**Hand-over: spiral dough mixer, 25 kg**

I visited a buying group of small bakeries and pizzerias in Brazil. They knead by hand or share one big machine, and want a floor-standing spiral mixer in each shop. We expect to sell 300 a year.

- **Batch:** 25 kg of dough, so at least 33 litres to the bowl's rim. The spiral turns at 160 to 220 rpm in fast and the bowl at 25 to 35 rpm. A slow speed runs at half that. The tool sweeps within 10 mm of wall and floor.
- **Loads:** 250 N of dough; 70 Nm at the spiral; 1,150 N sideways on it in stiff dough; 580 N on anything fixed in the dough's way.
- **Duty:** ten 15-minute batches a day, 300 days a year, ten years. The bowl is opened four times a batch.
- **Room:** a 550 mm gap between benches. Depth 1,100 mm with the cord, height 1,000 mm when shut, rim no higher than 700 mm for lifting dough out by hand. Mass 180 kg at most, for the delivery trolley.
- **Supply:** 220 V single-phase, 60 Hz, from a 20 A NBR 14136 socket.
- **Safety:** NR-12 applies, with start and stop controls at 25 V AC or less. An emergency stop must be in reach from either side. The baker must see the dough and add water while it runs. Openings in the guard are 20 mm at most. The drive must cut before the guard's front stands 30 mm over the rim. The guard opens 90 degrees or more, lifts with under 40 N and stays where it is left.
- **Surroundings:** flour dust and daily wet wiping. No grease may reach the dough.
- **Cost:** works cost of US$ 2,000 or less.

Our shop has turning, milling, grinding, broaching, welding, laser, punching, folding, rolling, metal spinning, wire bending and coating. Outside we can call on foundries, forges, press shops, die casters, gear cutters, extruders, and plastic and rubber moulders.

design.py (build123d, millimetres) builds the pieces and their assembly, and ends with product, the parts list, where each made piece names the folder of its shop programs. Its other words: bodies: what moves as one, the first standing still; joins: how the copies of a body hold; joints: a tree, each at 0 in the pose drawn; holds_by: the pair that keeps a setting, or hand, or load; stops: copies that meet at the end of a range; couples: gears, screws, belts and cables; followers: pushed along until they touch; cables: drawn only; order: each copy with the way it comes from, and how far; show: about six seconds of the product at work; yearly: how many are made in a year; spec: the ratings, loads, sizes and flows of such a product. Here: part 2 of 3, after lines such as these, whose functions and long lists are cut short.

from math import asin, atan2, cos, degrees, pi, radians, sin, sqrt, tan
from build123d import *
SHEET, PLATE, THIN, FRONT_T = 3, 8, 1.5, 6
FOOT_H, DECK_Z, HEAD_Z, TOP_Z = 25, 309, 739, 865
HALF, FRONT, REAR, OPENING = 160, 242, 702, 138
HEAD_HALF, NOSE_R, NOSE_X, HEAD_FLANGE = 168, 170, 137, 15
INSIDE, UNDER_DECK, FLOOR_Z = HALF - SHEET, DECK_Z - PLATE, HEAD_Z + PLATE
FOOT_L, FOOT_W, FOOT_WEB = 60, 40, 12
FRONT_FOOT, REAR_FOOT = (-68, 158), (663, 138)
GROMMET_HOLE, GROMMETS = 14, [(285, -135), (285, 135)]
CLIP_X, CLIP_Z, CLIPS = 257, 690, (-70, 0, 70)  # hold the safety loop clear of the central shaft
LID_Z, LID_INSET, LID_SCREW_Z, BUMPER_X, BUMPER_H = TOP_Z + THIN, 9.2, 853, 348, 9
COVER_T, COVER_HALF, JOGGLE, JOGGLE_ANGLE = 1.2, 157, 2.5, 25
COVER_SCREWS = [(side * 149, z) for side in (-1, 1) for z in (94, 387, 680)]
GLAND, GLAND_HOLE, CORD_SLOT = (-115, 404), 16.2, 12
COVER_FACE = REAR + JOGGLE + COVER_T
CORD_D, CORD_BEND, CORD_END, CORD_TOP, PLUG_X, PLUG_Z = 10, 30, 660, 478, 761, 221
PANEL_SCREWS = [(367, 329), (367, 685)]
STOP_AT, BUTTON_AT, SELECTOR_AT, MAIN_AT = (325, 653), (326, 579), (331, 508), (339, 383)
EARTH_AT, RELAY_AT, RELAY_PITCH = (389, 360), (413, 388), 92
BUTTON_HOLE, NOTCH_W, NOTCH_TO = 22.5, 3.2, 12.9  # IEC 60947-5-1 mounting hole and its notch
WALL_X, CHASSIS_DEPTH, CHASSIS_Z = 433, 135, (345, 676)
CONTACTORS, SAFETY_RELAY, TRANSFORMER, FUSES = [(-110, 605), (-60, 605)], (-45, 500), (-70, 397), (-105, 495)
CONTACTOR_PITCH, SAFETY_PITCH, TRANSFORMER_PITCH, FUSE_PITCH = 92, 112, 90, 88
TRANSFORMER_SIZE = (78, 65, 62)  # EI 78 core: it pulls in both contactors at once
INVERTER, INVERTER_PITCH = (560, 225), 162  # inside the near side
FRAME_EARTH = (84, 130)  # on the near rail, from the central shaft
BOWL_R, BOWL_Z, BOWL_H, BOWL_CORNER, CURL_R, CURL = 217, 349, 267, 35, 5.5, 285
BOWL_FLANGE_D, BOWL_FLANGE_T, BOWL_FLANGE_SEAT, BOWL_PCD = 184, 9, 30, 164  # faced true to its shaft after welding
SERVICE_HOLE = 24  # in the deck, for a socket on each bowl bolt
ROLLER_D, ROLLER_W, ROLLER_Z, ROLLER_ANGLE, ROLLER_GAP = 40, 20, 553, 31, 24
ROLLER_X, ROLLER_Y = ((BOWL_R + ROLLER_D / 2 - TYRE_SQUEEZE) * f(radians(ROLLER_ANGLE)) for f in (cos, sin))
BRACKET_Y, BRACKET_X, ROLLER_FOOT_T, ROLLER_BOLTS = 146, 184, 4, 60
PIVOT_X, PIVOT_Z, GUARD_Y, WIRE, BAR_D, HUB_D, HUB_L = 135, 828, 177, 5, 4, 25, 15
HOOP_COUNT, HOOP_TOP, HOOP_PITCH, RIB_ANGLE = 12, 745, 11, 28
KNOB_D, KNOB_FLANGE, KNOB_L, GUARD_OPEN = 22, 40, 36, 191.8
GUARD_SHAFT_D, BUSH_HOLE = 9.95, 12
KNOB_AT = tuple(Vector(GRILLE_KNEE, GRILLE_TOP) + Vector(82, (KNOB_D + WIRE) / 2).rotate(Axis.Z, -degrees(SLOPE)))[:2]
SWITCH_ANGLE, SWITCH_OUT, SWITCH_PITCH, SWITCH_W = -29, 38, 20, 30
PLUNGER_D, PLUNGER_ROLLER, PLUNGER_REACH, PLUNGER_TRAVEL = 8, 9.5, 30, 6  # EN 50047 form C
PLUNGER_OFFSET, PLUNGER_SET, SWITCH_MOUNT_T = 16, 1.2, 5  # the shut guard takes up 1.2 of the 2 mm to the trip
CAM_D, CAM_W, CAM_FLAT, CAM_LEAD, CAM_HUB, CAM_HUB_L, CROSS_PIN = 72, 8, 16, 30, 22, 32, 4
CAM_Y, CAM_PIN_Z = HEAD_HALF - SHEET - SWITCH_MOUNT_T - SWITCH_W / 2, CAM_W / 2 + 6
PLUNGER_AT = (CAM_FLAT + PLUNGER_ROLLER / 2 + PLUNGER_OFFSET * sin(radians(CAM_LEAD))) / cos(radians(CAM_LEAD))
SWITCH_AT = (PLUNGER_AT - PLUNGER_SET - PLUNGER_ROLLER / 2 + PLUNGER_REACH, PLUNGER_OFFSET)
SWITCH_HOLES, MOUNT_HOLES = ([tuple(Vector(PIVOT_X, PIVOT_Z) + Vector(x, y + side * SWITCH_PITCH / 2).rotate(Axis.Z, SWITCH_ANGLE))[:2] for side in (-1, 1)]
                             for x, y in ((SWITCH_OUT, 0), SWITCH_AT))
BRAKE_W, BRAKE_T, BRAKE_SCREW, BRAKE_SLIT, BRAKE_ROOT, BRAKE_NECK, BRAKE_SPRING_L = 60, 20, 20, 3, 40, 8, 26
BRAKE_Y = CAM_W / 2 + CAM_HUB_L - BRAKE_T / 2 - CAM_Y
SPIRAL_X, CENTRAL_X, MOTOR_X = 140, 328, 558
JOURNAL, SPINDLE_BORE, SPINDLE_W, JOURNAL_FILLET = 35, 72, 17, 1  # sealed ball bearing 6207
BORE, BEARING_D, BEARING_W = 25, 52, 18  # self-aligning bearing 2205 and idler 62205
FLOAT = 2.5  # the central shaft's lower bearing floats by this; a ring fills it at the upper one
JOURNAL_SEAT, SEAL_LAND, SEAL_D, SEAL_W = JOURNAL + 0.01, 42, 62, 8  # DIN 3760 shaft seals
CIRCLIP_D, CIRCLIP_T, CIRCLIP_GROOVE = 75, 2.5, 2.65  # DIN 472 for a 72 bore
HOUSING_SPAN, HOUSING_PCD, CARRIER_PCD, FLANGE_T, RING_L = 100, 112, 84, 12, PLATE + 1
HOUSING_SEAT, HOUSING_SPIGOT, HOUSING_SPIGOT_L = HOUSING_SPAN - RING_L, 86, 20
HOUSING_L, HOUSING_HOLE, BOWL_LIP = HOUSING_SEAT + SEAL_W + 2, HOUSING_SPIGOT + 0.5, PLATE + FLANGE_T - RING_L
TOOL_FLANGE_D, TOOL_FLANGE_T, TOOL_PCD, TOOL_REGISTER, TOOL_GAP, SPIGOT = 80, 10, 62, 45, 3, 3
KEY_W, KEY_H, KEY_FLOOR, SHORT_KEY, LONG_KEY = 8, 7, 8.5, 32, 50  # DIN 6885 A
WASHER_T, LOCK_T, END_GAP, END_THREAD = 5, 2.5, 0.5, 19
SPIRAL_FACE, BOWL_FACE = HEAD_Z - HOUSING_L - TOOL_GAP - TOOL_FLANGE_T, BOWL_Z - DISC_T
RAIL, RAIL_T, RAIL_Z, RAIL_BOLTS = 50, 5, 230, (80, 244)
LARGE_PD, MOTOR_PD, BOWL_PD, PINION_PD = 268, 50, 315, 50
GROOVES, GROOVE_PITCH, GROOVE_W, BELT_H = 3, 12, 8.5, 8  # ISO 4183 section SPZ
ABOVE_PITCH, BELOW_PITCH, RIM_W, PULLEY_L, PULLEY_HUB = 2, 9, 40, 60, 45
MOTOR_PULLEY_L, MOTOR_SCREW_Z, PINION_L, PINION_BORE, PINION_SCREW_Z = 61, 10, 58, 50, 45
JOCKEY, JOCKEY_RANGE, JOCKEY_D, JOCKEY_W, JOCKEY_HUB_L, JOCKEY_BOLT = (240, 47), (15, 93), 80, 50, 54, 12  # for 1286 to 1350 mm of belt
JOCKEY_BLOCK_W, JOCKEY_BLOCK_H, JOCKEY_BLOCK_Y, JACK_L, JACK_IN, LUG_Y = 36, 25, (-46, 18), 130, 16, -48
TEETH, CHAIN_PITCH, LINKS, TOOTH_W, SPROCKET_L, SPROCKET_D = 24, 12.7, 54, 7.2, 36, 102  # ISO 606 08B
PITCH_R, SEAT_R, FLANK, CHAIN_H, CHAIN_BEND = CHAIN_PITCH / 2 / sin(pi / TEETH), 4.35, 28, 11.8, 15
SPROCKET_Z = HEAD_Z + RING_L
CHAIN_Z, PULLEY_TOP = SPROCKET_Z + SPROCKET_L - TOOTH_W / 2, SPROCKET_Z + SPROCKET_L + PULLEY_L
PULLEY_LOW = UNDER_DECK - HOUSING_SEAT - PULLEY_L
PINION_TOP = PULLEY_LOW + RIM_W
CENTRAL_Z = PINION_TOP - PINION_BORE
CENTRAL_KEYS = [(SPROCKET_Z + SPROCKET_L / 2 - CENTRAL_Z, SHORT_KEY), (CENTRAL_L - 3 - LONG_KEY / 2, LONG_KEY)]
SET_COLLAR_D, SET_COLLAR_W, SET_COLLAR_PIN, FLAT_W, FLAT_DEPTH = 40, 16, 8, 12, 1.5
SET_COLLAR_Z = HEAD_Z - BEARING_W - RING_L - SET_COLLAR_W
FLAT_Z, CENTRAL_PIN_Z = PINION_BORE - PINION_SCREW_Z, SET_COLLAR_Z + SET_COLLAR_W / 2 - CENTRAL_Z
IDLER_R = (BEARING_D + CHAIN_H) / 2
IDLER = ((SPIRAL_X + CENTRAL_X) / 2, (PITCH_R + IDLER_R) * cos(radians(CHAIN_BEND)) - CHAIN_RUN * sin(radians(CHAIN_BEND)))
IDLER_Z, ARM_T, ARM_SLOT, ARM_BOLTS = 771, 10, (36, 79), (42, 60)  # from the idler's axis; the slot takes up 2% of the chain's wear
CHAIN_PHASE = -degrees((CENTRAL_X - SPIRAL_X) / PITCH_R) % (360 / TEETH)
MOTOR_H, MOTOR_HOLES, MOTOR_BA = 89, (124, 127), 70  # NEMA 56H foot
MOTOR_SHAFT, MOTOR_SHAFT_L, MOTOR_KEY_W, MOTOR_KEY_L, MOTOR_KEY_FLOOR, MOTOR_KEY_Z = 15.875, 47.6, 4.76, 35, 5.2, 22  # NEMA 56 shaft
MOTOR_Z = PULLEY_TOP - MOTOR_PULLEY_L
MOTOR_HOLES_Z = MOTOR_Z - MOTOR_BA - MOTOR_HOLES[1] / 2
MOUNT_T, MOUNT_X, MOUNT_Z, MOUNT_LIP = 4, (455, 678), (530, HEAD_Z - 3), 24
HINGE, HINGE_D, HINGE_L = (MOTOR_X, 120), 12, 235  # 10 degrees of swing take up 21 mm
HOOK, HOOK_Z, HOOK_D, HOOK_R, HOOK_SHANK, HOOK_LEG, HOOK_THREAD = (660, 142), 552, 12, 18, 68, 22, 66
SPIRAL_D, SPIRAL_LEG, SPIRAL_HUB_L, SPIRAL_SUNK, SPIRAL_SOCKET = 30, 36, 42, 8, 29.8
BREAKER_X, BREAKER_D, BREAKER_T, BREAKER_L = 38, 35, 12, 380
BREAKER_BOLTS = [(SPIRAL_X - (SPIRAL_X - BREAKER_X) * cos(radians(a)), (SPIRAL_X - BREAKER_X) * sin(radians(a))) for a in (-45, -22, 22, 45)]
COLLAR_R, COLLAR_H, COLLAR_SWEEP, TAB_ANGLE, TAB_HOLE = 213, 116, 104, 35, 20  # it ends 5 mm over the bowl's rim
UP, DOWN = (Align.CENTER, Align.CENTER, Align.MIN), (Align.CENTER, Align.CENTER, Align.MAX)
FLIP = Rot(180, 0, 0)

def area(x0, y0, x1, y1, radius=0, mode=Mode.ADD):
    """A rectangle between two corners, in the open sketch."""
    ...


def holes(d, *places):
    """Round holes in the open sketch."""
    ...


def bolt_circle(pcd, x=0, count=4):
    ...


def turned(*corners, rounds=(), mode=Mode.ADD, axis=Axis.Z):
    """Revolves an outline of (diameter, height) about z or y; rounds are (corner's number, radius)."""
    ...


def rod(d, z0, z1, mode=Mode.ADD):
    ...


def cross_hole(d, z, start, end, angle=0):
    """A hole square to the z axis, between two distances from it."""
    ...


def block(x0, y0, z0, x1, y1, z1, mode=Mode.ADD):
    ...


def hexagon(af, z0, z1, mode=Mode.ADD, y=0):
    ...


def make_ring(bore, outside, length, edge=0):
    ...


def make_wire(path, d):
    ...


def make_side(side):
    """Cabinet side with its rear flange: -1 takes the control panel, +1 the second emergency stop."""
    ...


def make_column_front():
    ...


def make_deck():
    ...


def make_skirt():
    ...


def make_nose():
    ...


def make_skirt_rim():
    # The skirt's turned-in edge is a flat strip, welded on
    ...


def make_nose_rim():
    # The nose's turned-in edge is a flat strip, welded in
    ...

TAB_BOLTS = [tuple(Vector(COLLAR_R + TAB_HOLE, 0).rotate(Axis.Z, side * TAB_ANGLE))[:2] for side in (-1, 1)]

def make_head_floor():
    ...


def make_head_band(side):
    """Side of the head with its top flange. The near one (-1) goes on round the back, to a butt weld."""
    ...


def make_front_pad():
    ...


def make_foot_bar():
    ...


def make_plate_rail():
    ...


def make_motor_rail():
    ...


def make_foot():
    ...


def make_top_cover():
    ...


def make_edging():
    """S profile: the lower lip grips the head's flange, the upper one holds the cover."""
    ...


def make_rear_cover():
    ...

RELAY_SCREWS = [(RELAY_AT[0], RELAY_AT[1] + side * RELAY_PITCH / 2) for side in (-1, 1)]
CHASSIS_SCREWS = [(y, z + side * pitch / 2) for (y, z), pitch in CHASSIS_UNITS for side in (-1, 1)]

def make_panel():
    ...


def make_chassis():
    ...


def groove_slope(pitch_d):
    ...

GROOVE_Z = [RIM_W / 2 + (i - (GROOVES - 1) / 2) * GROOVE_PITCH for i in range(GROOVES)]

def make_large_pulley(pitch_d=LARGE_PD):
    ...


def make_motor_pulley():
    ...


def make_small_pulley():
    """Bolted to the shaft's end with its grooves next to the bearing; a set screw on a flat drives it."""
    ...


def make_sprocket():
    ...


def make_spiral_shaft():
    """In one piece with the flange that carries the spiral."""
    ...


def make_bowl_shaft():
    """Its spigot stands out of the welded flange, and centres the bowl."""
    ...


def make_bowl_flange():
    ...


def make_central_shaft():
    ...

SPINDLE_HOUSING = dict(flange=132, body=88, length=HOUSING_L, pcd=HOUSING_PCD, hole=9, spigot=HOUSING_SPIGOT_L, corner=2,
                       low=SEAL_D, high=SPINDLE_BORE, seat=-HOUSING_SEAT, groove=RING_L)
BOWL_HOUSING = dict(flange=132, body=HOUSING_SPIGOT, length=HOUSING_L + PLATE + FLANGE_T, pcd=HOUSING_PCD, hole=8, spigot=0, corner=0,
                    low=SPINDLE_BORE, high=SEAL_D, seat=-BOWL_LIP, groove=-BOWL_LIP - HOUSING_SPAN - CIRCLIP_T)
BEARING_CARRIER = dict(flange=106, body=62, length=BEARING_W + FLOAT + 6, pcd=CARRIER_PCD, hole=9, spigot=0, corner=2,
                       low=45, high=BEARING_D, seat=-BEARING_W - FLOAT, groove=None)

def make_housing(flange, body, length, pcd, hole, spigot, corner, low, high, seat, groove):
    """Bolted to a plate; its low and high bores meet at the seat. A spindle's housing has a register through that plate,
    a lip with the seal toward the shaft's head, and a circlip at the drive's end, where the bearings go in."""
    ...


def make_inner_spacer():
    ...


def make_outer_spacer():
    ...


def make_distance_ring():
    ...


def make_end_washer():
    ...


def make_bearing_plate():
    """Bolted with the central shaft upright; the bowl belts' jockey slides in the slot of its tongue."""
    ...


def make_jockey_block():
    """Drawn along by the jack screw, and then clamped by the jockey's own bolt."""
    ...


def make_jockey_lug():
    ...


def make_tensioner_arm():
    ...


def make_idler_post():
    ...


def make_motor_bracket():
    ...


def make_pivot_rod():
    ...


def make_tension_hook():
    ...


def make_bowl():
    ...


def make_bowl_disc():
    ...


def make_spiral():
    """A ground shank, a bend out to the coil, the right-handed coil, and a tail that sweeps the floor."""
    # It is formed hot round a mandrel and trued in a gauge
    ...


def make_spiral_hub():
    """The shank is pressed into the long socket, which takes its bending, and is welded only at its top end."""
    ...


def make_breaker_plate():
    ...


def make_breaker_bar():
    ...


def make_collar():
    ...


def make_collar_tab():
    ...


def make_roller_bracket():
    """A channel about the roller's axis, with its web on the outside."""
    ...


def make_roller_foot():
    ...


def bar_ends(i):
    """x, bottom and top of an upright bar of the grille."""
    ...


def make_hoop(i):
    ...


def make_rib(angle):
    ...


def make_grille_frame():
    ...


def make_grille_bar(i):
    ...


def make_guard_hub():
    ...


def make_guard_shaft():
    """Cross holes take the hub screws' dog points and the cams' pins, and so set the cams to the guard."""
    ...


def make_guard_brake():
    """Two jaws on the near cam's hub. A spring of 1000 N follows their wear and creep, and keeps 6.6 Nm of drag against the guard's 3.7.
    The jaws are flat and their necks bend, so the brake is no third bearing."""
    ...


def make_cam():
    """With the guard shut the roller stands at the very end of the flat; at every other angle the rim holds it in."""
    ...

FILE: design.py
def make_switch_mount():
    """Its slots set the switch's trip."""
    with BuildPart() as mount:
        with BuildSketch():
            area(SWITCH_OUT - 10, -SWITCH_PITCH / 2 - 8, SWITCH_AT[0] + 9, SWITCH_AT[1] + SWITCH_PITCH / 2 + 8, 4)
            with Locations((SWITCH_OUT, 0)), GridLocations(0, SWITCH_PITCH, 1, 2):
                SlotOverall(8, 4.5, mode=Mode.SUBTRACT)
            with Locations(SWITCH_AT), GridLocations(0, SWITCH_PITCH, 1, 2):
                Circle(4 / 2, mode=Mode.SUBTRACT)
        extrude(amount=SWITCH_MOUNT_T / 2, both=True)
    return mount.part

KNOB_SEAT, KNOB_BORE = KNOB_L - 11, 17


def make_guard_stop():
    with BuildPart() as stop:
        turned((8.5, 0), (KNOB_D, 0), (KNOB_D, KNOB_L - 7), (KNOB_FLANGE, KNOB_L - 7), (KNOB_FLANGE, KNOB_L), (31, KNOB_L), (31, KNOB_L - 3),
               (KNOB_BORE, KNOB_L - 3), (KNOB_BORE, KNOB_SEAT), (8.5, KNOB_SEAT), rounds=[(3, 1.5), (4, 2)])
    return stop.part


# ---------------------------------------------------------------- bought parts

METRIC = {4: (7, 2.8, 3.2), 5: (8, 3.5, 4.7), 6: (10, 4, 5.2), 8: (13, 5.3, 6.8), 12: (18, 7.5, 10.8)}  # across flats, head, nut


def make_bolt(d, length):
    with BuildPart() as bolt:
        hexagon(METRIC[d][0], 0, METRIC[d][1])
        rod(d, -length, 0)
    return bolt.part


def make_nut(d, af=None, height=None):
    with BuildPart() as nut:
        hexagon(af or METRIC[d][0], 0, height or METRIC[d][2])
        rod(d, 0, 2 * d, Mode.SUBTRACT)
    return nut.part


def make_lock_nut(d):
    af, _, height = METRIC[d]
    top = height + max(1.8, 0.3 * d)
    with BuildPart() as nut:
        add(make_nut(d))
        turned((d, height), (0.94 * af, height), (0.8 * af, top), (d, top))
    return nut.part


def make_weld_nut():
    with BuildPart() as nut:
        Box(10, 10, 5, align=UP)
        Hole(6 / 2)
    return nut.part


def make_socket_screw(d, length, head=0):
    with BuildPart() as screw:
        rod(d, -length, 0)
        if head:
            rod(head, 0, d)
        hexagon(0.75 * d if head else d / 2, d / 2 if head else -d / 2, d, Mode.SUBTRACT)
    return screw.part


DOG_L, DOG_THREAD = 10, 6.75


def make_dog_screw():
    with BuildPart() as screw:
        add(make_socket_screw(6, DOG_THREAD))
        rod(CROSS_PIN - 0.05, -DOG_L, -DOG_THREAD)
    return screw.part


def make_jack_screw():
    with BuildPart() as screw:
        rod(8, -JACK_L, 0)
    return screw.part


def make_circlip():
    with BuildPart() as clip:
        add(make_ring(CIRCLIP_D - 11, CIRCLIP_D, CIRCLIP_T))
        block(0, -8, 0, CIRCLIP_D, 8, CIRCLIP_T, Mode.SUBTRACT)
    return clip.part


def make_pan_screw(d, length):
    head, height = {4: (8, 3.1), 5: (9.5, 3.7)}[d]
    with BuildPart() as screw:
        turned((0, -length), (d, -length), (d, 0), (head, 0), (head, height), (0, height), rounds=[(4, height / 2)])
        with PolarLocations(0, 2, angular_range=180):
            block(-d / 2, -0.5, height / 2, d / 2, 0.5, height, Mode.SUBTRACT)
    return screw.part


def make_cover_screw():
    with BuildPart() as screw:
        turned((0, -12), (6, -12), (6, 0), (13, 0), (13, 1), (0, 1))
        hexagon(10, 1, 5)
    return screw.part


def make_key(width, height, length):
    with BuildPart() as key:
        with BuildSketch(Plane.YZ):
            SlotOverall(length, width, rotation=90)
        extrude(amount=height)
    return key.part


def make_set_collar():
    with BuildPart() as collar:
        add(make_ring(BORE + 0.02, SET_COLLAR_D, SET_COLLAR_W))
        cross_hole(SET_COLLAR_PIN, SET_COLLAR_W / 2, -SET_COLLAR_D, SET_COLLAR_D)
    return collar.part


def loop_round(*wheels):
    """Anticlockwise round wheels of (x, y, radius); one that runs on the outside has a negative radius."""
    with BuildLine() as path:
        runs = []
        for (*a, ra), (*b, rb) in zip(wheels, wheels[1:] + wheels[:1]):
            span = Vector(b) - Vector(a)
            out = span.normalized().rotate(Axis.Z, degrees(asin((ra - rb) / span.length)) - 90)
            runs.append((Vector(a) + ra * out, Vector(b) + rb * out))
        for (start, end), (following, _) in zip(runs, runs[1:] + runs[:1]):
            Line(start, end)
            TangentArc(end, following, tangent=end - start)
    return path.wire()


def make_belt(large_d, *wheels):
    """Round the large pulley at the origin, and the other wheels."""
    path, slope = loop_round((0, 0, large_d / 2), *wheels), groove_slope(large_d)
    top, bottom = ABOVE_PITCH, ABOVE_PITCH - BELT_H
    with BuildPart() as belt:
        with BuildSketch(Plane(path @ 0, x_dir=(path @ 0).normalized(), z_dir=path % 0)):
            Polygon(*[(r, side * (GROOVE_W / 2 + r * slope)) for r, side in ((top, -1), (top, 1), (bottom, 1), (bottom, -1))], align=None)
        sweep(path=path)
    return belt.part


def make_chain():
    loop = loop_round((0, 0, PITCH_R), (CENTRAL_X - SPIRAL_X, 0, PITCH_R), (IDLER[0] - SPIRAL_X, IDLER[1], -IDLER_R))
    with BuildPart() as chain:
        with BuildSketch(Plane.XY.offset(3.9), Plane.XY.offset(-7)):
            add(Face(loop.offset_2d(CHAIN_H / 2)))
            add(Face(loop.offset_2d(-CHAIN_H / 2)), mode=Mode.SUBTRACT)
        extrude(amount=3.1, dir=(0, 0, 1))
        with Locations(*[loop @ (i / LINKS) for i in range(LINKS)]):
            Cylinder(8.5 / 2, 8)
    return chain.part


def make_motor():
    feet = MOTOR_HOLES_Z - MOTOR_Z
    with BuildPart() as motor:
        turned((0, -305), (165, -305), (165, -15), (60, -15), (56, -5), (21, -5), (21, -40), (0, -40), rounds=[(1, 15), (2, 15)])
        block(-45, 60, feet - 80, 45, MOTOR_H, feet + 80)
        block(-80, MOTOR_H - 4, feet - 80, 80, MOTOR_H, feet + 80)
        block(-105, -40, -280, -70, 40, -200)  # terminal box
        with Locations(Plane.XZ.offset(-MOTOR_H)), Locations((0, feet)), GridLocations(*MOTOR_HOLES, 2, 2):
            rod(9, 0, 4, Mode.SUBTRACT)
    return motor.part


def make_motor_shaft():
    with BuildPart() as shaft:
        rod(20, -39, 0)
        rod(MOTOR_SHAFT, 0, MOTOR_SHAFT_L)
        with Locations((MOTOR_KEY_FLOOR, 0, MOTOR_KEY_Z)):
            add(make_key(MOTOR_KEY_W, MOTOR_KEY_W, MOTOR_KEY_L), mode=Mode.SUBTRACT)
    return shaft.part


def make_revolved(*corners, rounds=()):
    with BuildPart() as part:
        turned(*corners, rounds=rounds)
    return part.part


def make_gland():
    with BuildPart() as gland:
        turned((10, -8), (16, -8), (16, 3), (15.2, 3), (15.2, 5.5), (21.2, 5.5), (21.2, 25), (10, 25), rounds=[(6, 4)])
        hexagon(19, 0, 3.5)
        rod(10, 0, 3.5, Mode.SUBTRACT)
    return gland.part


def make_plug():
    neck, waist, face = -18, -32, -54
    with BuildPart() as plug:
        with BuildSketch(Plane.XY.offset(waist)) as body:
            RectangleRounded(17, 29, 4)
        with BuildSketch(Plane.XY.offset(neck)):
            RectangleRounded(15, 16, 6)
        loft()
        extrude(body.sketch, face - waist)
        with Locations((0, 0, (waist + face) / 2)), GridLocations(0, 5, 1, 3):  # grip ribs
            Box(19, 2, 16)
        rod(14, neck, 0)
        for z in range(-14, 0, 4):
            rod(18, z, z + 2)
        with Locations((-1.5, -9.5), (1.5, 0), (-1.5, 9.5)):  # NBR 14136: two poles 19 apart, the earth pin 3 off their line
            rod(4.8, face - 19, face)
    return plug.part

def make_power_cord():
    """A loop of cord that hangs from the gland, with its plug."""
    crest, y = CORD_TOP - CORD_BEND, 2 * CORD_BEND
    with BuildLine() as path:
        FilletPolyline((CORD_END, 0, GLAND[1]), (PLUG_X, 0, GLAND[1]), (PLUG_X, 0, crest), radius=CORD_BEND)
        TangentArc((PLUG_X, 0, crest), (PLUG_X, y, crest), tangent=(0, 0, 1))
        Line((PLUG_X, y, crest), (PLUG_X, y, PLUG_Z))
    with BuildPart() as cord:
        add(make_wire(path.wire(), CORD_D))
        with Locations((PLUG_X, y, PLUG_Z)):
            add(make_plug())
    return cord.part


def make_grommet(hole, bore):
    return make_revolved((bore, -1.5), (hole + 2, -1.5), (hole + 2, 0), (hole, 0), (hole, PLATE), (hole + 4, PLATE), (hole + 4, PLATE + 1.5), (bore, PLATE + 1.5))


def make_cable_clip():
    foot = FRONT + FRONT_T - CLIP_X
    with BuildPart() as clip:
        block(foot, -10, -10, foot + 2, 10, 10)
        add(make_ring(13, 16, 8).moved(Pos(0, 0, -4)))
    return clip.part


NECK, NECK_L, STEM_D, STEM_L, KEY_STEM_Y = 22, 16, 8, 24, 8  # the stems work the contact blocks


def make_stop_button():
    return make_revolved((0, -STEM_L), (STEM_D - 0.1, -STEM_L), (STEM_D - 0.1, 19), (29.4, 19), (29.4, 12), (36, 12), (36, 29), (42, 31), (42, 42), (0, 42),
                         rounds=[(8, 2)])


def make_stop_collar():
    return make_revolved((STEM_D, -NECK_L), (NECK, -NECK_L), (NECK, 0), (29, 0), (29, 13), (STEM_D, 13))


def make_triple_button():
    with BuildPart() as button:
        with BuildSketch():
            RectangleRounded(32, 58, 14)
        extrude(amount=14, taper=6)
        with BuildSketch(Plane.XY.offset(14)):
            RectangleRounded(19, 45, 7)
        extrude(amount=-8, mode=Mode.SUBTRACT)
        rod(NECK, -NECK_L, 0)
        with GridLocations(0, KEY_STEM_Y, 1, 3):
            Hole(4.1 / 2)
    return button.part


def make_push_key():
    with BuildPart() as key:
        with BuildSketch(Plane.XY.offset(9.5)):
            RectangleRounded(18.6, 44.6, 6.8)
            area(-10, -23, 10, 5.2, mode=Mode.SUBTRACT)
        extrude(amount=3)
        with Locations((0, KEY_STEM_Y)):
            rod(4, -STEM_L, 9.5)
    return key.part


def make_reset_key():
    with BuildPart() as key:
        block(-9.3, -5, 9.5, 9.3, 5, 18)
        rod(4, -STEM_L, 9.5)
    return key.part


def make_switch_plate(size, *positions):
    with BuildPart() as plate:
        with BuildSketch():
            RectangleRounded(size, size, 3)
        extrude(amount=6)
        rod(NECK, -NECK_L, 0)
        block(0.1 - NOTCH_W / 2, 0, 0.1 - THIN, NOTCH_W / 2 - 0.1, NOTCH_TO - 0.2, 0)  # the lug that keeps it from turning
        rod(STEM_D, -NECK_L, 6, Mode.SUBTRACT)
        for angle in positions:
            with Locations(Rot(0, 0, angle)):
                block(-0.7, 22, 5.6, 0.7, 28, 6, Mode.SUBTRACT)
    return plate.part


def make_switch_knob(d, rim, tip, tail):
    with BuildPart() as knob:
        rod(d, 6.3, 6 + (rim or 10))
        if rim:
            rod(d - 7, 9, 6 + rim, Mode.SUBTRACT)
        with BuildSketch(Plane.XY.offset(6.3)):
            Polygon((-2, tip), (-7, 0), (-3, -tail), (3, -tail), (7, 0), (2, tip), align=None)
        extrude(amount=27, taper=2)
        rod(STEM_D - 0.1, -STEM_L, 6.3)
    return knob.part


def make_switch_body(width, height, depth, stem=STEM_D, stems=(0,)):
    """Screws onto an operator's neck behind the panel."""
    with BuildPart() as body:
        Box(width, height, depth, align=DOWN)
        rod(NECK, -NECK_L - 2, 0, Mode.SUBTRACT)
        with Locations(*[(0, y) for y in stems]):
            Hole(stem / 2, 30)
    return body.part


def make_limit_switch():
    with BuildPart() as switch:
        Box(58, 30, SWITCH_W, align=(Align.MIN, Align.CENTER, Align.CENTER))
        block(-12, -8, -8, 0, 8, 8)
        block(-6, -15, -SWITCH_W / 2, 0, 15, SWITCH_W / 2)
        with GridLocations(0, SWITCH_PITCH, 1, 2):
            Hole(4.3 / 2)
        cross_hole(PLUNGER_D + 0.1, 0, -12, 6)
    return switch.part


def make_plunger():
    with BuildPart() as plunger:
        Cylinder(PLUNGER_ROLLER / 2, 4)
        with Locations(Rot(0, 90, 0)):
            rod(PLUNGER_D, 0.5, 20)
    return plunger.part


def make_eared_unit(width, height, depth, pitch, hole=4.5):
    with BuildPart() as unit:
        with BuildSketch():
            SlotOverall(pitch + 10, 14, rotation=90)
            holes(hole, (0, -pitch / 2), (0, pitch / 2))
        extrude(amount=2)
        Box(width, height, depth, align=UP)
    return unit.part


def make_bonding_terminal():
    with BuildPart() as terminal:
        with BuildSketch():
            Circle(6.5)
            area(-6.5, -21, 6.5, 0)
            holes(5.5, (0, 0))
        extrude(amount=3)
        block(-6.5, -21, 0, 6.5, -8, 14)
        hexagon(9, 14, 20, y=-14.5)
    return terminal.part


def on_side(side, half, x, z):
    """A place on a side wall, with z pointing out of the machine."""
    return Pos(x, side * half, z) * Rot(-90 * side, 0, 0)


def on_rear(x, y, z):
    return Pos(x, y, z) * Plane.YZ.location


def on_panel(at, out=THIN):
    return on_side(-1, HALF + out, *at)


def on_chassis(y, z):
    return on_rear(WALL_X, y, z) * Rot(0, 180, 0)


def at(z, *places):
    return [Pos(x, y, z) for x, y in places]


if __name__ == "__main__":
    SIDES, ACROSS, RADIAL = (-1, 1), Rot(90, 0, 0), Rot(0, 90, 0)
    WASHER, SMALL_WASHER, WIDE_WASHER, LARGE_WASHER = 1.6, 0.8, 2, 2.5
    spiral, central, motor = Pos(SPIRAL_X, 0, 0), Pos(CENTRAL_X, 0, 0) * Rot(0, 0, CHAIN_PHASE), Pos(MOTOR_X, 0, MOTOR_Z)
    feet = [(x, side * y) for x, y in (FRONT_FOOT, REAR_FOOT) for side in SIDES]
    spindles = [Pos(SPIRAL_X, 0, HEAD_Z), Pos(0, 0, UNDER_DECK)]
    carriers = [Pos(CENTRAL_X, 0, z) for z in (HEAD_Z, RAIL_Z - PLATE)]
    bowl_housing = Pos(0, 0, DECK_Z + FLANGE_T)
    housing_bolts = [*at(HEAD_Z - FLANGE_T, *bolt_circle(HOUSING_PCD, SPIRAL_X)), *at(UNDER_DECK, *bolt_circle(HOUSING_PCD)),
                     *[place * hole for place in carriers for hole in at(-FLANGE_T, *bolt_circle(CARRIER_PCD))]]
    bearings = [place * Pos(0, 0, z) for place in spindles for z in (RING_L - SPINDLE_W, -HOUSING_SEAT)]
    aligning = [place * Pos(0, 0, -BEARING_W - z) for place, z in zip(carriers, (0, FLOAT / 2))]
    ends = [spiral * Pos(0, 0, SPROCKET_Z + SPROCKET_L), Pos(0, 0, PULLEY_LOW) * FLIP, central * Pos(0, 0, PULLEY_TOP), Pos(*IDLER, IDLER_Z + BEARING_W)]
    jockey, jockey_z = Pos(*JOCKEY, PULLEY_LOW + RIM_W / 2), RAIL_Z - PLATE - JOCKEY_BLOCK_H / 2
    jack, lug = on_side(-1, -JOCKEY[1] - JOCKEY_BLOCK_Y[0], JOCKEY[0], jockey_z), on_side(-1, -LUG_Y, JOCKEY[0], jockey_z)
    bowl_bolts = [place * FLIP for place in at(BOWL_FACE - BOWL_FLANGE_T, *bolt_circle(BOWL_PCD))]
    rail_bolts = [(CENTRAL_X + a * RAIL_BOLTS[0] / 2, b * RAIL_BOLTS[1] / 2) for a in SIDES for b in SIDES]
    arm_bolts = [(IDLER[0], IDLER[1] + y) for y in ARM_BOLTS]
    motor_bolts = [on_side(1, MOTOR_H + MOUNT_T, MOTOR_X + a * MOTOR_HOLES[0] / 2, MOTOR_HOLES_Z + b * MOTOR_HOLES[1] / 2) for a in SIDES for b in SIDES]
    hook_nuts = [on_side(1, MOTOR_H + MOUNT_T, HOOK[0], HOOK_Z), on_side(1, MOTOR_H, HOOK[0], HOOK_Z) * FLIP]
    rollers = [Pos(ROLLER_X, side * ROLLER_Y, ROLLER_Z) for side in SIDES]
    roller_bolts = [on_rear(FRONT - ROLLER_FOOT_T, a * ROLLER_Y, ROLLER_Z + b * ROLLER_BOLTS / 2) * FLIP for a in SIDES for b in SIDES]
    hubs = [Pos(PIVOT_X, side * GUARD_Y, PIVOT_Z) * ACROSS * Rot(0, 0, 90) for side in SIDES]
    switches = [Pos(PIVOT_X, side * CAM_Y, PIVOT_Z) * ACROSS * Rot(0, 0, SWITCH_ANGLE) for side in SIDES]
    cams = [place * Rot(0, 0, -CAM_LEAD) * turn for place, turn in zip(switches, (FLIP, Pos()))]
    switch_screws = [on_side(side, HEAD_HALF, *hole) for side in SIDES for hole in SWITCH_HOLES]
    switch_nuts = [place * Pos(0, 0, -SHEET - SWITCH_MOUNT_T) * FLIP for place in switch_screws]
    mount_screws = [on_side(side, CAM_Y - SWITCH_W / 2, *hole) * FLIP for side in SIDES for hole in MOUNT_HOLES]
    inverter = on_side(-1, INSIDE, *INVERTER) * FLIP
    studs = [inverter * Pos(0, side * INVERTER_PITCH / 2, 0) for side in SIDES]
    knobs = [on_side(side, HEAD_HALF, *KNOB_AT) for side in SIDES]
    stops = [on_panel(STOP_AT), on_side(1, HALF, *STOP_AT)]
    panel_screws = [*[on_panel(hole) for hole in RELAY_SCREWS], *[on_rear(WALL_X + THIN, *hole) for hole in CHASSIS_SCREWS]]
    cover_screws = [*[on_rear(REAR + COVER_T, *hole) for hole in COVER_SCREWS], on_rear(REAR + THIN, 0, LID_SCREW_Z), *[on_panel(hole) for hole in PANEL_SCREWS]]
    weld_nuts = [*[on_rear(REAR - SHEET, *hole) for hole in (*COVER_SCREWS, (0, LID_SCREW_Z))], *[on_panel(hole, -SHEET) for hole in PANEL_SCREWS]]
    locks = [*[place * Pos(0, 0, WASHER_T) for place in ends[:3]], central * Pos(0, 0, PINION_TOP - PINION_L) * FLIP]
    brake = on_rear(PIVOT_X + BRAKE_W / 2, BRAKE_Y, PIVOT_Z + BRAKE_SCREW)
    brake_spring = brake * FLIP * Pos(0, 0, BRAKE_W + WIDE_WASHER)
    frame_earth = Pos(CENTRAL_X + FRAME_EARTH[0], -FRAME_EARTH[1], RAIL_Z)
    earths = [on_panel(EARTH_AT, 0) * FLIP, frame_earth * Pos(0, 0, RAIL_T)]
    hoop_at = [Pos(0, 0, HOOP_TOP - i * HOOP_PITCH) for i in range(HOOP_COUNT)]
    bar_at = [[Pos(x, side * (GUARD_Y + (WIRE + BAR_D) / 2), low) for side in SIDES] for x, low, _ in map(bar_ends, range(6))]
    small_washer, wide_washer, large_washer = make_ring(4.3, 9, SMALL_WASHER), make_ring(8.4, 24, WIDE_WASHER), make_ring(13, 24, LARGE_WASHER)
    m8x20, m8x25, m8x45, nut, washer = make_bolt(8, 20), make_bolt(8, 25), make_bolt(8, 45), make_lock_nut(8), make_ring(8.4, 16, WASHER)
    inner_ring, outer_ring = make_ring(JOURNAL, 46.5, SPINDLE_W, 1.1), make_ring(47.1, SPINDLE_BORE, SPINDLE_W, 1.1)
    small_inner, small_outer = make_ring(BORE, 33, BEARING_W, 0.5), make_ring(33.6, BEARING_D, BEARING_W, 0.5)
    sprocket, ring, lock_washer, set_screw = make_sprocket(), make_distance_ring(), make_ring(8.7, 13.5, LOCK_T), make_socket_screw(8, 16)
    short_key, long_key, seal = make_key(KEY_W, KEY_H, SHORT_KEY), make_key(KEY_W, KEY_H, LONG_KEY), make_ring(SEAL_LAND, SEAL_D + 0.3, SEAL_W)

    assembly = Compound(children=[
        Pos(0, 0, UNDER_DECK) * make_deck(),  # Deck-1
        Pos() * make_side(-1),  # Near side-1
        Pos() * make_side(1),  # Far side-1
        on_rear(FRONT, 0, 0) * make_column_front(),  # Column front-1
        Pos(0, 0, FOOT_H) * make_skirt(),  # Skirt-1
        Pos(0, 0, DECK_Z) * make_skirt_rim(),  # Skirt rim-1
        Pos(0, 0, HEAD_Z) * make_head_floor(),  # Head floor-1
        Pos() * make_head_band(-1),  # Near head band-1
        Pos() * make_head_band(1),  # Far head band-1
        Pos(NOSE_X, 0, HEAD_Z) * make_nose(),  # Nose-1
        Pos(NOSE_X, 0, TOP_Z - SHEET) * make_nose_rim(),  # Nose rim-1
        *[place * make_front_pad() for place in (Pos(*feet[0], FOOT_H + PLATE) * FLIP, Pos(*feet[1], FOOT_H))],  # Front pad
        Pos(REAR_FOOT[0], 0, FOOT_H) * make_foot_bar(),  # Foot bar-1
        *[Pos(CENTRAL_X, 0, RAIL_Z) * Rot(0, 0, angle) * Pos(0, -INSIDE, 0) * make_plate_rail() for angle in (0, 180)],  # Plate rail
        Pos(0, INSIDE, MOUNT_Z[0]) * FLIP * make_motor_rail(),  # Motor rail-1
        *[place * FLIP * make_weld_nut() for place in weld_nuts],  # Weld nut
        *[place * make_revolved((0, 0), (5.5, 0), (5.5, 0.8), (4, 0.8), (4, 10), (0, 10)) for place in studs],  # Weld stud
        *[place * make_foot() for place in at(0, *feet)],  # Foot
        *[place * wide_washer for place in at(FOOT_H - FOOT_WEB - WIDE_WASHER, *feet)],  # Foot washer
        *[place * FLIP * m8x25 for place in at(FOOT_H - FOOT_WEB - WIDE_WASHER, *feet)],  # Foot bolt

        spindles[0] * make_housing(**SPINDLE_HOUSING),  # Spindle housing-1
        bowl_housing * make_housing(**BOWL_HOUSING),  # Bowl housing-1
        *[place * make_housing(**BEARING_CARRIER) for place in carriers],  # Bearing carrier
        *[place * FLIP * m8x20 for place in housing_bolts],  # Housing bolt
        *[place * inner_ring for place in bearings],  # Bearing inner
        *[place * outer_ring for place in bearings],  # Bearing outer
        *[place * small_inner for place in aligning],  # Aligning inner
        *[place * small_outer for place in aligning],  # Aligning outer
        aligning[0] * Pos(0, 0, -FLOAT) * make_ring(42, BEARING_D - 0.1, FLOAT),  # Locating ring-1
        *[place * Pos(0, 0, SPINDLE_W - HOUSING_SEAT) * make_inner_spacer() for place in spindles],  # Inner spacer
        *[place * Pos(0, 0, SPINDLE_W - HOUSING_SEAT) * make_outer_spacer() for place in spindles],  # Outer spacer
        *[place * Pos(0, 0, sizes["groove"]) * make_circlip() for place, sizes in ((spindles[0], SPINDLE_HOUSING), (bowl_housing, BOWL_HOUSING))],  # Circlip
        spindles[0] * Pos(0, 0, 0.5 - HOUSING_L) * seal,  # Shaft seal-1
        bowl_housing * Pos(0, 0, -0.5 - SEAL_W) * seal,  # Bowl seal-1
        spiral * Pos(0, 0, SPIRAL_FACE) * make_spiral_shaft(),  # Spiral shaft-1
        Pos(0, 0, BOWL_FACE) * FLIP * make_bowl_shaft(),  # Bowl shaft-1
        Pos(0, 0, BOWL_FACE) * FLIP * make_bowl_flange(),  # Bowl flange-1
        central * Pos(0, 0, CENTRAL_Z) * make_central_shaft(),  # Central shaft-1
        *[central * Pos(0, 0, z) * ring for z in (HEAD_Z, SET_COLLAR_Z + SET_COLLAR_W)],  # Distance ring
        central * Pos(0, 0, SET_COLLAR_Z) * make_set_collar(),  # Set collar-1
        central * Pos(-SET_COLLAR_D / 2, 0, CENTRAL_Z + CENTRAL_PIN_Z) * RADIAL * make_ring(5.5, SET_COLLAR_PIN, SET_COLLAR_D),  # Set collar pin-1
        central * Pos(BORE / 2 - FLAT_DEPTH + 16, 0, CENTRAL_Z + FLAT_Z) * RADIAL * set_screw,  # Shaft set screw-1

        motor * Pos(MOTOR_KEY_FLOOR + MOTOR_KEY_W + 16, 0, MOTOR_SCREW_Z) * RADIAL * set_screw,  # Shaft set screw-2
        *[place * Pos(KEY_FLOOR, 0, SPROCKET_Z + SPROCKET_L / 2) * short_key for place in (spiral, central)],  # Sprocket key
        *[place * long_key for place in (Pos(KEY_FLOOR, 0, PULLEY_LOW + PULLEY_L / 2), central * Pos(KEY_FLOOR, 0, CENTRAL_Z + CENTRAL_KEYS[1][0]))],  # Pulley key
        *[place * Pos(0, 0, SPROCKET_Z) * sprocket for place in (spiral, central)],  # Sprocket
        central * Pos(0, 0, PULLEY_TOP) * FLIP * make_large_pulley(),  # Large pulley-1
        Pos(0, 0, PULLEY_LOW) * make_large_pulley(BOWL_PD),  # Bowl pulley-1
        central * Pos(0, 0, PINION_TOP) * FLIP * make_small_pulley(),  # Small pulley-1
        *[place * make_end_washer() for place in ends],  # End washer
        *[place * lock_washer for place in locks],  # Lock washer
        *[place * Pos(0, 0, LOCK_T) * m8x20 for place in locks],  # End bolt
        *[Pos(0, 0, PULLEY_LOW + z) * make_belt(BOWL_PD, (CENTRAL_X, 0, PINION_PD / 2), (*JOCKEY, -JOCKEY_D / 2 - ABOVE_PITCH)) for z in GROOVE_Z],  # Bowl belt
        *[Pos(CENTRAL_X, 0, PULLEY_TOP - z) * make_belt(LARGE_PD, (MOTOR_X - CENTRAL_X, 0, MOTOR_PD / 2)) for z in GROOVE_Z],  # Motor belt
        spiral * Pos(0, 0, CHAIN_Z) * make_chain(),  # Chain-1
        Pos(*IDLER, FLOOR_Z) * make_tensioner_arm(),  # Tensioner arm-1
        Pos(*IDLER, FLOOR_Z + ARM_T) * make_idler_post(),  # Idler post-1
        Pos(*IDLER, IDLER_Z) * small_inner,  # Idler inner-1
        Pos(*IDLER, IDLER_Z) * small_outer,  # Idler outer-1
        ends[3] * Pos(0, 0, WASHER_T) * m8x45,  # Axle bolt-1
        *[place * m8x20 for place in at(FLOOR_Z + ARM_T + WASHER, *arm_bolts)],  # Arm bolt
        *[place * washer for place in at(FLOOR_Z + ARM_T, *arm_bolts)],  # Arm washer
        Pos(CENTRAL_X, 0, RAIL_Z - PLATE) * make_bearing_plate(),  # Bearing plate-1
        *[place * washer for place in at(RAIL_Z - PLATE - WASHER, *rail_bolts)],  # Plate washer
        *[place * FLIP * m8x25 for place in at(RAIL_Z - PLATE - WASHER, *rail_bolts)],  # Plate bolt
        *[place * nut for place in at(RAIL_Z + RAIL_T, *rail_bolts)],  # Plate nut
        lug * FLIP * make_jockey_lug(),  # Jockey lug-1
        Pos(*JOCKEY, jockey_z) * make_jockey_block(),  # Jockey block-1
        jockey * Pos(0, 0, -JOCKEY_W / 2) * make_ring(26, JOCKEY_D, JOCKEY_W, 1),  # Jockey roller-1
        jockey * Pos(0, 0, -JOCKEY_HUB_L / 2) * make_ring(JOCKEY_BOLT + 0.1, 25.95, JOCKEY_HUB_L),  # Jockey hub-1
        jockey * Pos(0, 0, -JOCKEY_HUB_L / 2) * FLIP * make_bolt(JOCKEY_BOLT, 110),  # Jockey bolt-1
        Pos(*JOCKEY, RAIL_Z) * large_washer,  # Jockey washer-1
        Pos(*JOCKEY, RAIL_Z + LARGE_WASHER) * make_lock_nut(JOCKEY_BOLT),  # Jockey nut-1
        jack * Pos(0, 0, JACK_L - JACK_IN) * make_jack_screw(),  # Jack screw-1
        jack * make_nut(8),  # Jam nut-1
        lug * washer,  # Jack washer-1
        lug * Pos(0, 0, WASHER) * nut,  # Jack nut-1

        motor * make_motor(),  # Motor-1
        motor * make_motor_shaft(),  # Motor shaft-1
        motor * Pos(MOTOR_KEY_FLOOR, 0, MOTOR_KEY_Z) * make_key(MOTOR_KEY_W, MOTOR_KEY_W, MOTOR_KEY_L),  # Motor key-1
        Pos(MOTOR_X, 0, PULLEY_TOP) * FLIP * make_motor_pulley(),  # Motor pulley-1
        Pos() * make_motor_bracket(),  # Motor bracket-1
        *[place * washer for place in motor_bolts],  # Motor washer
        *[place * Pos(0, 0, WASHER) * m8x20 for place in motor_bolts],  # Motor bolt
        *[place * Pos(0, 0, -MOUNT_T - 4) * FLIP * nut for place in motor_bolts],  # Motor nut
        Pos(*HINGE, FLOOR_Z) * make_pivot_rod(),  # Pivot rod-1
        Pos(*HINGE, MOUNT_Z[1]) * large_washer,  # Pivot washer-1
        Pos(*HOOK, HOOK_Z) * make_tension_hook(),  # Tension hook-1
        *[place * make_nut(HOOK_D) for place in hook_nuts],  # Hook nut

        Pos(0, 0, BOWL_Z) * make_bowl(),  # Bowl-1
        Pos(0, 0, BOWL_FACE) * make_bowl_disc(),  # Bowl disc-1
        *[place * lock_washer for place in bowl_bolts],  # Bowl washer
        *[place * Pos(0, 0, LOCK_T) * m8x20 for place in bowl_bolts],  # Bowl bolt
        *[place * FLIP * make_grommet(SERVICE_HOLE, 0) for place in at(DECK_Z, *bolt_circle(BOWL_PCD))],  # Deck plug
        spiral * Pos(0, 0, SPIRAL_FACE) * make_spiral_hub(),  # Spiral hub-1
        spiral * Pos(0, 0, SPIRAL_FACE - SPIRAL_SUNK) * make_spiral(),  # Spiral-1
        *[place * FLIP * make_socket_screw(8, 20, 13) for place in at(SPIRAL_FACE - FLANGE_T, *bolt_circle(TOOL_PCD, SPIRAL_X))],  # Spiral bolt
        Pos(0, 0, HEAD_Z - BREAKER_T) * make_breaker_plate(),  # Breaker plate-1
        Pos(BREAKER_X, 0, HEAD_Z - 2) * make_breaker_bar(),  # Breaker bar-1
        *[place * FLIP * m8x20 for place in at(HEAD_Z - BREAKER_T, *BREAKER_BOLTS)],  # Breaker bolt
        Pos(0, 0, HEAD_Z - 2 - COLLAR_H) * Rot(0, 0, 180) * make_collar(),  # Collar-1
        *[Rot(0, 0, side * TAB_ANGLE) * Pos(COLLAR_R, 0, HEAD_Z) * make_collar_tab() for side in SIDES],  # Collar tab
        *[place * FLIP * make_bolt(8, 12) for place in at(HEAD_Z - SHEET, *TAB_BOLTS)],  # Collar bolt
        *[place * turn * make_roller_bracket() for place, turn in zip(rollers, (Pos(), FLIP))],  # Roller bracket
        *[on_rear(FRONT - ROLLER_FOOT_T, side * ROLLER_Y, ROLLER_Z) * make_roller_foot() for side in SIDES],  # Roller foot
        *[place * Pos(0, 0, -ROLLER_W / 2) * make_ring(14, ROLLER_D, ROLLER_W, 1) for place in rollers],  # Roller
        *[place * Pos(0, 0, -ROLLER_GAP / 2) * make_ring(8.1, 13.95, ROLLER_GAP) for place in rollers],  # Roller hub
        *[place * Pos(0, 0, ROLLER_GAP / 2 + SHEET) * m8x45 for place in rollers],  # Axle bolt
        *[place * FLIP * Pos(0, 0, ROLLER_GAP / 2 + SHEET) * nut for place in rollers],  # Axle nut
        *[place * make_ring(6.4, 12, WASHER) for place in roller_bolts],  # Roller washer
        *[place * Pos(0, 0, WASHER) * make_bolt(6, 12) for place in roller_bolts],  # Roller bolt

        *[Pos(0, side * GUARD_Y, 0) * ACROSS * make_grille_frame() for side in SIDES],  # Grille frame
        *[place * make_grille_bar(0) for places in bar_at[:3] for place in places],  # Grille bar A
        *[place * make_grille_bar(3) for place in bar_at[3]],  # Grille bar B
        *[place * make_grille_bar(4) for place in bar_at[4]],  # Grille bar C
        *[place * make_grille_bar(5) for place in bar_at[5]],  # Grille bar D
        hoop_at[0] * make_hoop(0),  # Hoop A-1
        hoop_at[1] * make_hoop(1),  # Hoop B-1
        hoop_at[2] * make_hoop(2),  # Hoop C-1
        hoop_at[3] * make_hoop(3),  # Hoop D-1
        hoop_at[4] * make_hoop(4),  # Hoop E-1
        hoop_at[5] * make_hoop(5),  # Hoop F-1
        hoop_at[6] * make_hoop(6),  # Hoop G-1
        hoop_at[7] * make_hoop(7),  # Hoop H-1
        hoop_at[8] * make_hoop(8),  # Hoop I-1
        hoop_at[9] * make_hoop(9),  # Hoop J-1
        hoop_at[10] * make_hoop(10),  # Hoop K-1
        hoop_at[11] * make_hoop(11),  # Hoop L-1
        Pos(NOSE_X, 0, 0) * make_rib(0),  # Middle rib-1
        *[Pos(NOSE_X, 0, 0) * Rot(0, 0, side * RIB_ANGLE) * make_rib(RIB_ANGLE) for side in SIDES],  # Side rib
        *[place * Pos(0, 0, -HUB_L / 2) * make_guard_hub() for place in hubs],  # Guard hub
        *[place * Pos(GUARD_SHAFT_D / 2 + DOG_THREAD, 0, 0) * RADIAL * make_dog_screw() for place in hubs],  # Hub screw
        Pos(PIVOT_X, 0, PIVOT_Z) * ACROSS * make_guard_shaft(),  # Guard shaft-1
        *[on_side(side, HEAD_HALF, PIVOT_X, PIVOT_Z) * make_revolved((10.05, -4), (BUSH_HOLE + 0.05, -4), (BUSH_HOLE + 0.05, 0), (18, 0), (18, 1), (10.05, 1)) for side in SIDES],  # Guard bush
        Pos(PIVOT_X, BRAKE_Y, FLOOR_Z) * make_guard_brake(),  # Guard brake-1
        Pos(PIVOT_X, BRAKE_Y, HEAD_Z) * FLIP * m8x25,  # Brake bolt-1
        *[place * wide_washer for place in (brake, *(brake_spring * Pos(0, 0, z) for z in (-WIDE_WASHER, BRAKE_SPRING_L)))],  # Brake washer
        brake * Pos(0, 0, WIDE_WASHER) * make_bolt(8, 110),  # Brake screw-1
        brake_spring * make_ring(10, 20, BRAKE_SPRING_L),  # Brake spring-1
        brake_spring * Pos(0, 0, BRAKE_SPRING_L + WIDE_WASHER) * nut,  # Brake nut-1
        *[place * make_cam() for place in cams],  # Cam
        *[place * Pos(-CAM_HUB / 2, 0, CAM_PIN_Z) * RADIAL * make_ring(2.8, CROSS_PIN, CAM_HUB) for place in cams],  # Cam pin
        *[place * Pos(0, 0, -side * (SWITCH_W + SWITCH_MOUNT_T) / 2) * make_switch_mount() for place, side in zip(switches, SIDES)],  # Switch mount
        *[place * Pos(*SWITCH_AT, 0) * make_limit_switch() for place in switches],  # Guard switch
        *[place * Pos(PLUNGER_AT, PLUNGER_OFFSET, 0) * make_plunger() for place in switches],  # Switch plunger
        *[place * small_washer for place in switch_nuts + mount_screws],  # Switch washer
        *[place * Pos(0, 0, SMALL_WASHER) * make_pan_screw(4, 35) for place in mount_screws],  # Mount screw
        *[place * make_pan_screw(4, 16) for place in switch_screws],  # Switch screw
        *[place * Pos(0, 0, SMALL_WASHER) * make_lock_nut(4) for place in switch_nuts],  # Switch nut
        *[place * make_guard_stop() for place in knobs],  # Guard stop
        *[place * Pos(0, 0, KNOB_SEAT) * washer for place in knobs],  # Stop washer
        *[place * Pos(0, 0, KNOB_SEAT + WASHER) * make_socket_screw(8, 40, 13) for place in knobs],  # Stop screw
        *[place * Pos(0, 0, -SHEET) * FLIP * nut for place in knobs],  # Stop nut

        on_panel((0, 0), 0) * make_panel(),  # Panel-1
        Pos() * make_chassis(),  # Chassis-1
        *[on_chassis(*place) * make_eared_unit(45, 80, 75, CONTACTOR_PITCH) for place in CONTACTORS],  # Contactor
        on_chassis(*SAFETY_RELAY) * make_eared_unit(22.5, 100, 100, SAFETY_PITCH),  # Safety relay-1
        on_chassis(*TRANSFORMER) * make_eared_unit(*TRANSFORMER_SIZE, TRANSFORMER_PITCH),  # Transformer-1
        on_chassis(*FUSES) * make_eared_unit(36, 76, 58, FUSE_PITCH),  # Fuse block-1
        on_panel(RELAY_AT, 0) * FLIP * make_eared_unit(32, 66, 28, RELAY_PITCH),  # Thermistor relay-1
        *[place * make_pan_screw(4, 10) for place in panel_screws],  # Panel screw
        *[place * Pos(0, 0, -THIN - 2) * FLIP * make_nut(4) for place in panel_screws],  # Panel nut
        inverter * make_eared_unit(87, 150, 152, INVERTER_PITCH, 5.6),  # Inverter-1
        *[place * Pos(0, 0, 2) * small_washer for place in studs],  # Inverter washer
        *[place * Pos(0, 0, 2 + SMALL_WASHER) * make_lock_nut(4) for place in studs],  # Inverter nut
        on_panel(EARTH_AT) * make_bonding_terminal(),  # Bonding terminal-1
        *[place * make_pan_screw(5, 20) for place in (on_panel(EARTH_AT, THIN + 3), frame_earth * FLIP)],  # Earth screw

        *[place * make_ring(5.3, 10, 0.6) for place in earths],  # Earth washer
        *[place * Pos(0, 0, 0.6 + z) * make_nut(5) for place in earths for z in (0, METRIC[5][2])],  # Earth nut
        *[place * make_stop_collar() for place in stops],  # Emergency stop
        *[place * make_stop_button() for place in stops],  # Stop button
        *[place * Pos(0, 0, -t) * make_switch_body(30, 36, 45) for place, t in zip(stops, (THIN, SHEET))],  # Stop contacts
        on_panel(BUTTON_AT) * make_triple_button(),  # Start button-1
        *[on_panel(BUTTON_AT) * Rot(0, 0, angle) * make_push_key() for angle in (0, 180)],  # Push key
        on_panel(BUTTON_AT) * make_reset_key(),  # Reset key-1
        on_panel(BUTTON_AT, 0) * make_switch_body(30, 44, 45, 4.1, (-KEY_STEM_Y, 0, KEY_STEM_Y)),  # Start contacts-1
        on_panel(SELECTOR_AT) * make_switch_plate(64, -60, 0, 60),  # Speed selector-1
        on_panel(SELECTOR_AT) * make_switch_knob(36, 0, 19, 34),  # Selector knob-1
        on_panel(SELECTOR_AT, 0) * make_switch_body(48, 48, 85),  # Selector contacts-1
        on_panel(MAIN_AT) * make_switch_plate(66),  # Main switch-1
        on_panel(MAIN_AT) * make_switch_knob(62, 20, 27, 33),  # Main knob-1
        on_panel(MAIN_AT, 0) * make_switch_body(50, 64, 62),  # Main contacts-1

        Pos() * make_edging(),  # Edging-1
        Pos() * make_top_cover(),  # Top cover-1
        Pos(BUMPER_X, 0, LID_Z + THIN) * make_revolved((0, -7), (4, -7), (7.4, -THIN), (6, -THIN), (6, 0), (16, 0), (16, BUMPER_H), (0, BUMPER_H), rounds=[(6, 1)]),  # Bumper-1
        on_rear(REAR, 0, 0) * make_rear_cover(),  # Rear cover-1
        *[place * make_cover_screw() for place in cover_screws],  # Cover screw
        on_rear(COVER_FACE, *GLAND) * make_gland(),  # Gland-1
        on_rear(COVER_FACE - COVER_T, *GLAND) * FLIP * make_nut(16, 22, 5),  # Gland nut-1
        Pos(0, GLAND[0], 0) * make_power_cord(),  # Power cord-1
        *[place * make_grommet(GROMMET_HOLE, 9) for place in at(HEAD_Z, *GROMMETS)],  # Grommet
        *[Pos(CLIP_X, y, CLIP_Z) * ACROSS * make_cable_clip() for y in CLIPS],  # Cable clip
    ])


# ---------------------------------------------------------------- the product

STEEL, STAINLESS, PAINT, ZINC = "mild steel S235", "stainless steel 304", "#e9e8e2 paint", "zinc steel"
HOOPS = [f"Hoop {letter}" for letter in "ABCDEFGHIJKL"]
BARS = {"Grille bar A": 6, "Grille bar B": 2, "Grille bar C": 2, "Grille bar D": 2}
MADE = [
    (STEEL, PAINT, ["Deck", "Near side", "Far side", "Column front", "Skirt", "Skirt rim", "Head floor", "Near head band", "Far head band", "Nose",
                    "Nose rim", "Front pad", "Foot bar", "Plate rail", "Motor rail", "Roller bracket", "Roller foot"]),
    ("steel DC01", PAINT, ["Top cover", "Rear cover", "Panel", "Chassis"]),
    (STEEL, ZINC, ["Bearing plate", "Jockey lug", "Jockey block", "Tensioner arm", "Motor bracket", "Pivot rod", "End washer", "Switch mount"]),
    ("structural steel S355", ZINC, ["Tension hook"]),
    ("structural steel S355", "nickel", ["Bowl flange"]),
    ("alloy steel 42CrMo4", "nickel", ["Bowl shaft"]),
    (STEEL, "blackened steel", ["Inner spacer", "Outer spacer", "Distance ring"]),
    ("free-cutting steel 11SMnPb30", ZINC, ["Idler post", "Cam"]),
    ("alloy steel 42CrMo4", "blackened steel", ["Central shaft"]),
    ("steel C45", "blackened steel", ["Sprocket", "Motor pulley", "Small pulley"]),
    ("cast iron", "grey paint", ["Large pulley", "Bearing carrier"]),
    ("cast iron", "nickel", ["Spindle housing", "Bowl housing"]),
    (STAINLESS, "stainless steel", ["Bowl", "Bowl disc", "Spiral shaft", "Spiral", "Spiral hub", "Breaker plate", "Breaker bar", "Collar", "Collar tab",
                                    "Grille frame", *BARS, *HOOPS, "Middle rib", "Side rib", "Guard hub", "Guard shaft"]),
    ("acetal (POM)", "white plastic", ["Guard brake"]),
    ("acetal (POM)", "black plastic", ["Guard stop"]),
    ("rubber NBR", "black rubber", ["Foot"]),
]
STANDARD = {
    "ISO4017 M8x12": ["Collar bolt"], "ISO4017 M8x20": ["Housing bolt", "End bolt", "Arm bolt", "Motor bolt", "Bowl bolt", "Breaker bolt"],
    "ISO4017 M8x25": ["Foot bolt", "Plate bolt", "Brake bolt"], "ISO4017 M8x45": ["Axle bolt"], "ISO4017 M8x110": ["Brake screw"],
    "ISO4017 M6x12": ["Roller bolt"], "ISO4017 M12x110": ["Jockey bolt"],
    "ISO4762 M8x20": ["Spiral bolt"], "ISO4762 M8x40": ["Stop screw"], "ISO4026 M8x16": ["Shaft set screw"], "ROD M8x130": ["Jack screw"],
    "ISO7040 M12": ["Jockey nut"], "ISO7040 M8": ["Plate nut", "Motor nut", "Axle nut", "Stop nut", "Jack nut", "Brake nut"],
    "ISO10511 M4": ["Switch nut", "Inverter nut"],
    "ISO4032 M12": ["Hook nut"], "ISO4032 M8": ["Jam nut"], "ISO4032 M5": ["Earth nut"], "ISO4032 M4": ["Panel nut"],
    "ISO7089 M12": ["Jockey washer", "Pivot washer"], "ISO7089 M8": ["Arm washer", "Plate washer", "Motor washer", "Stop washer", "Jack washer"],
    "ISO7089 M6": ["Roller washer"], "ISO7089 M4": ["Switch washer", "Inverter washer"],
    "ISO7045 M4x35": ["Mount screw"], "ISO7045 M4x16": ["Switch screw"], "ISO7045 M4x10": ["Panel screw"], "ISO7045 M5x20": ["Earth screw"],
    "GLAND M16": ["Gland"],
}


def thread(male, d, pitch, start, end):
    return {"threads": [{"male": male, "d": d, "pitch": pitch, "from": start, "to": end}]}


def unit(name, finish, material, grams, **more):
    return {"bought": name, "finish": finish, "material": material, "grams": grams, **more}
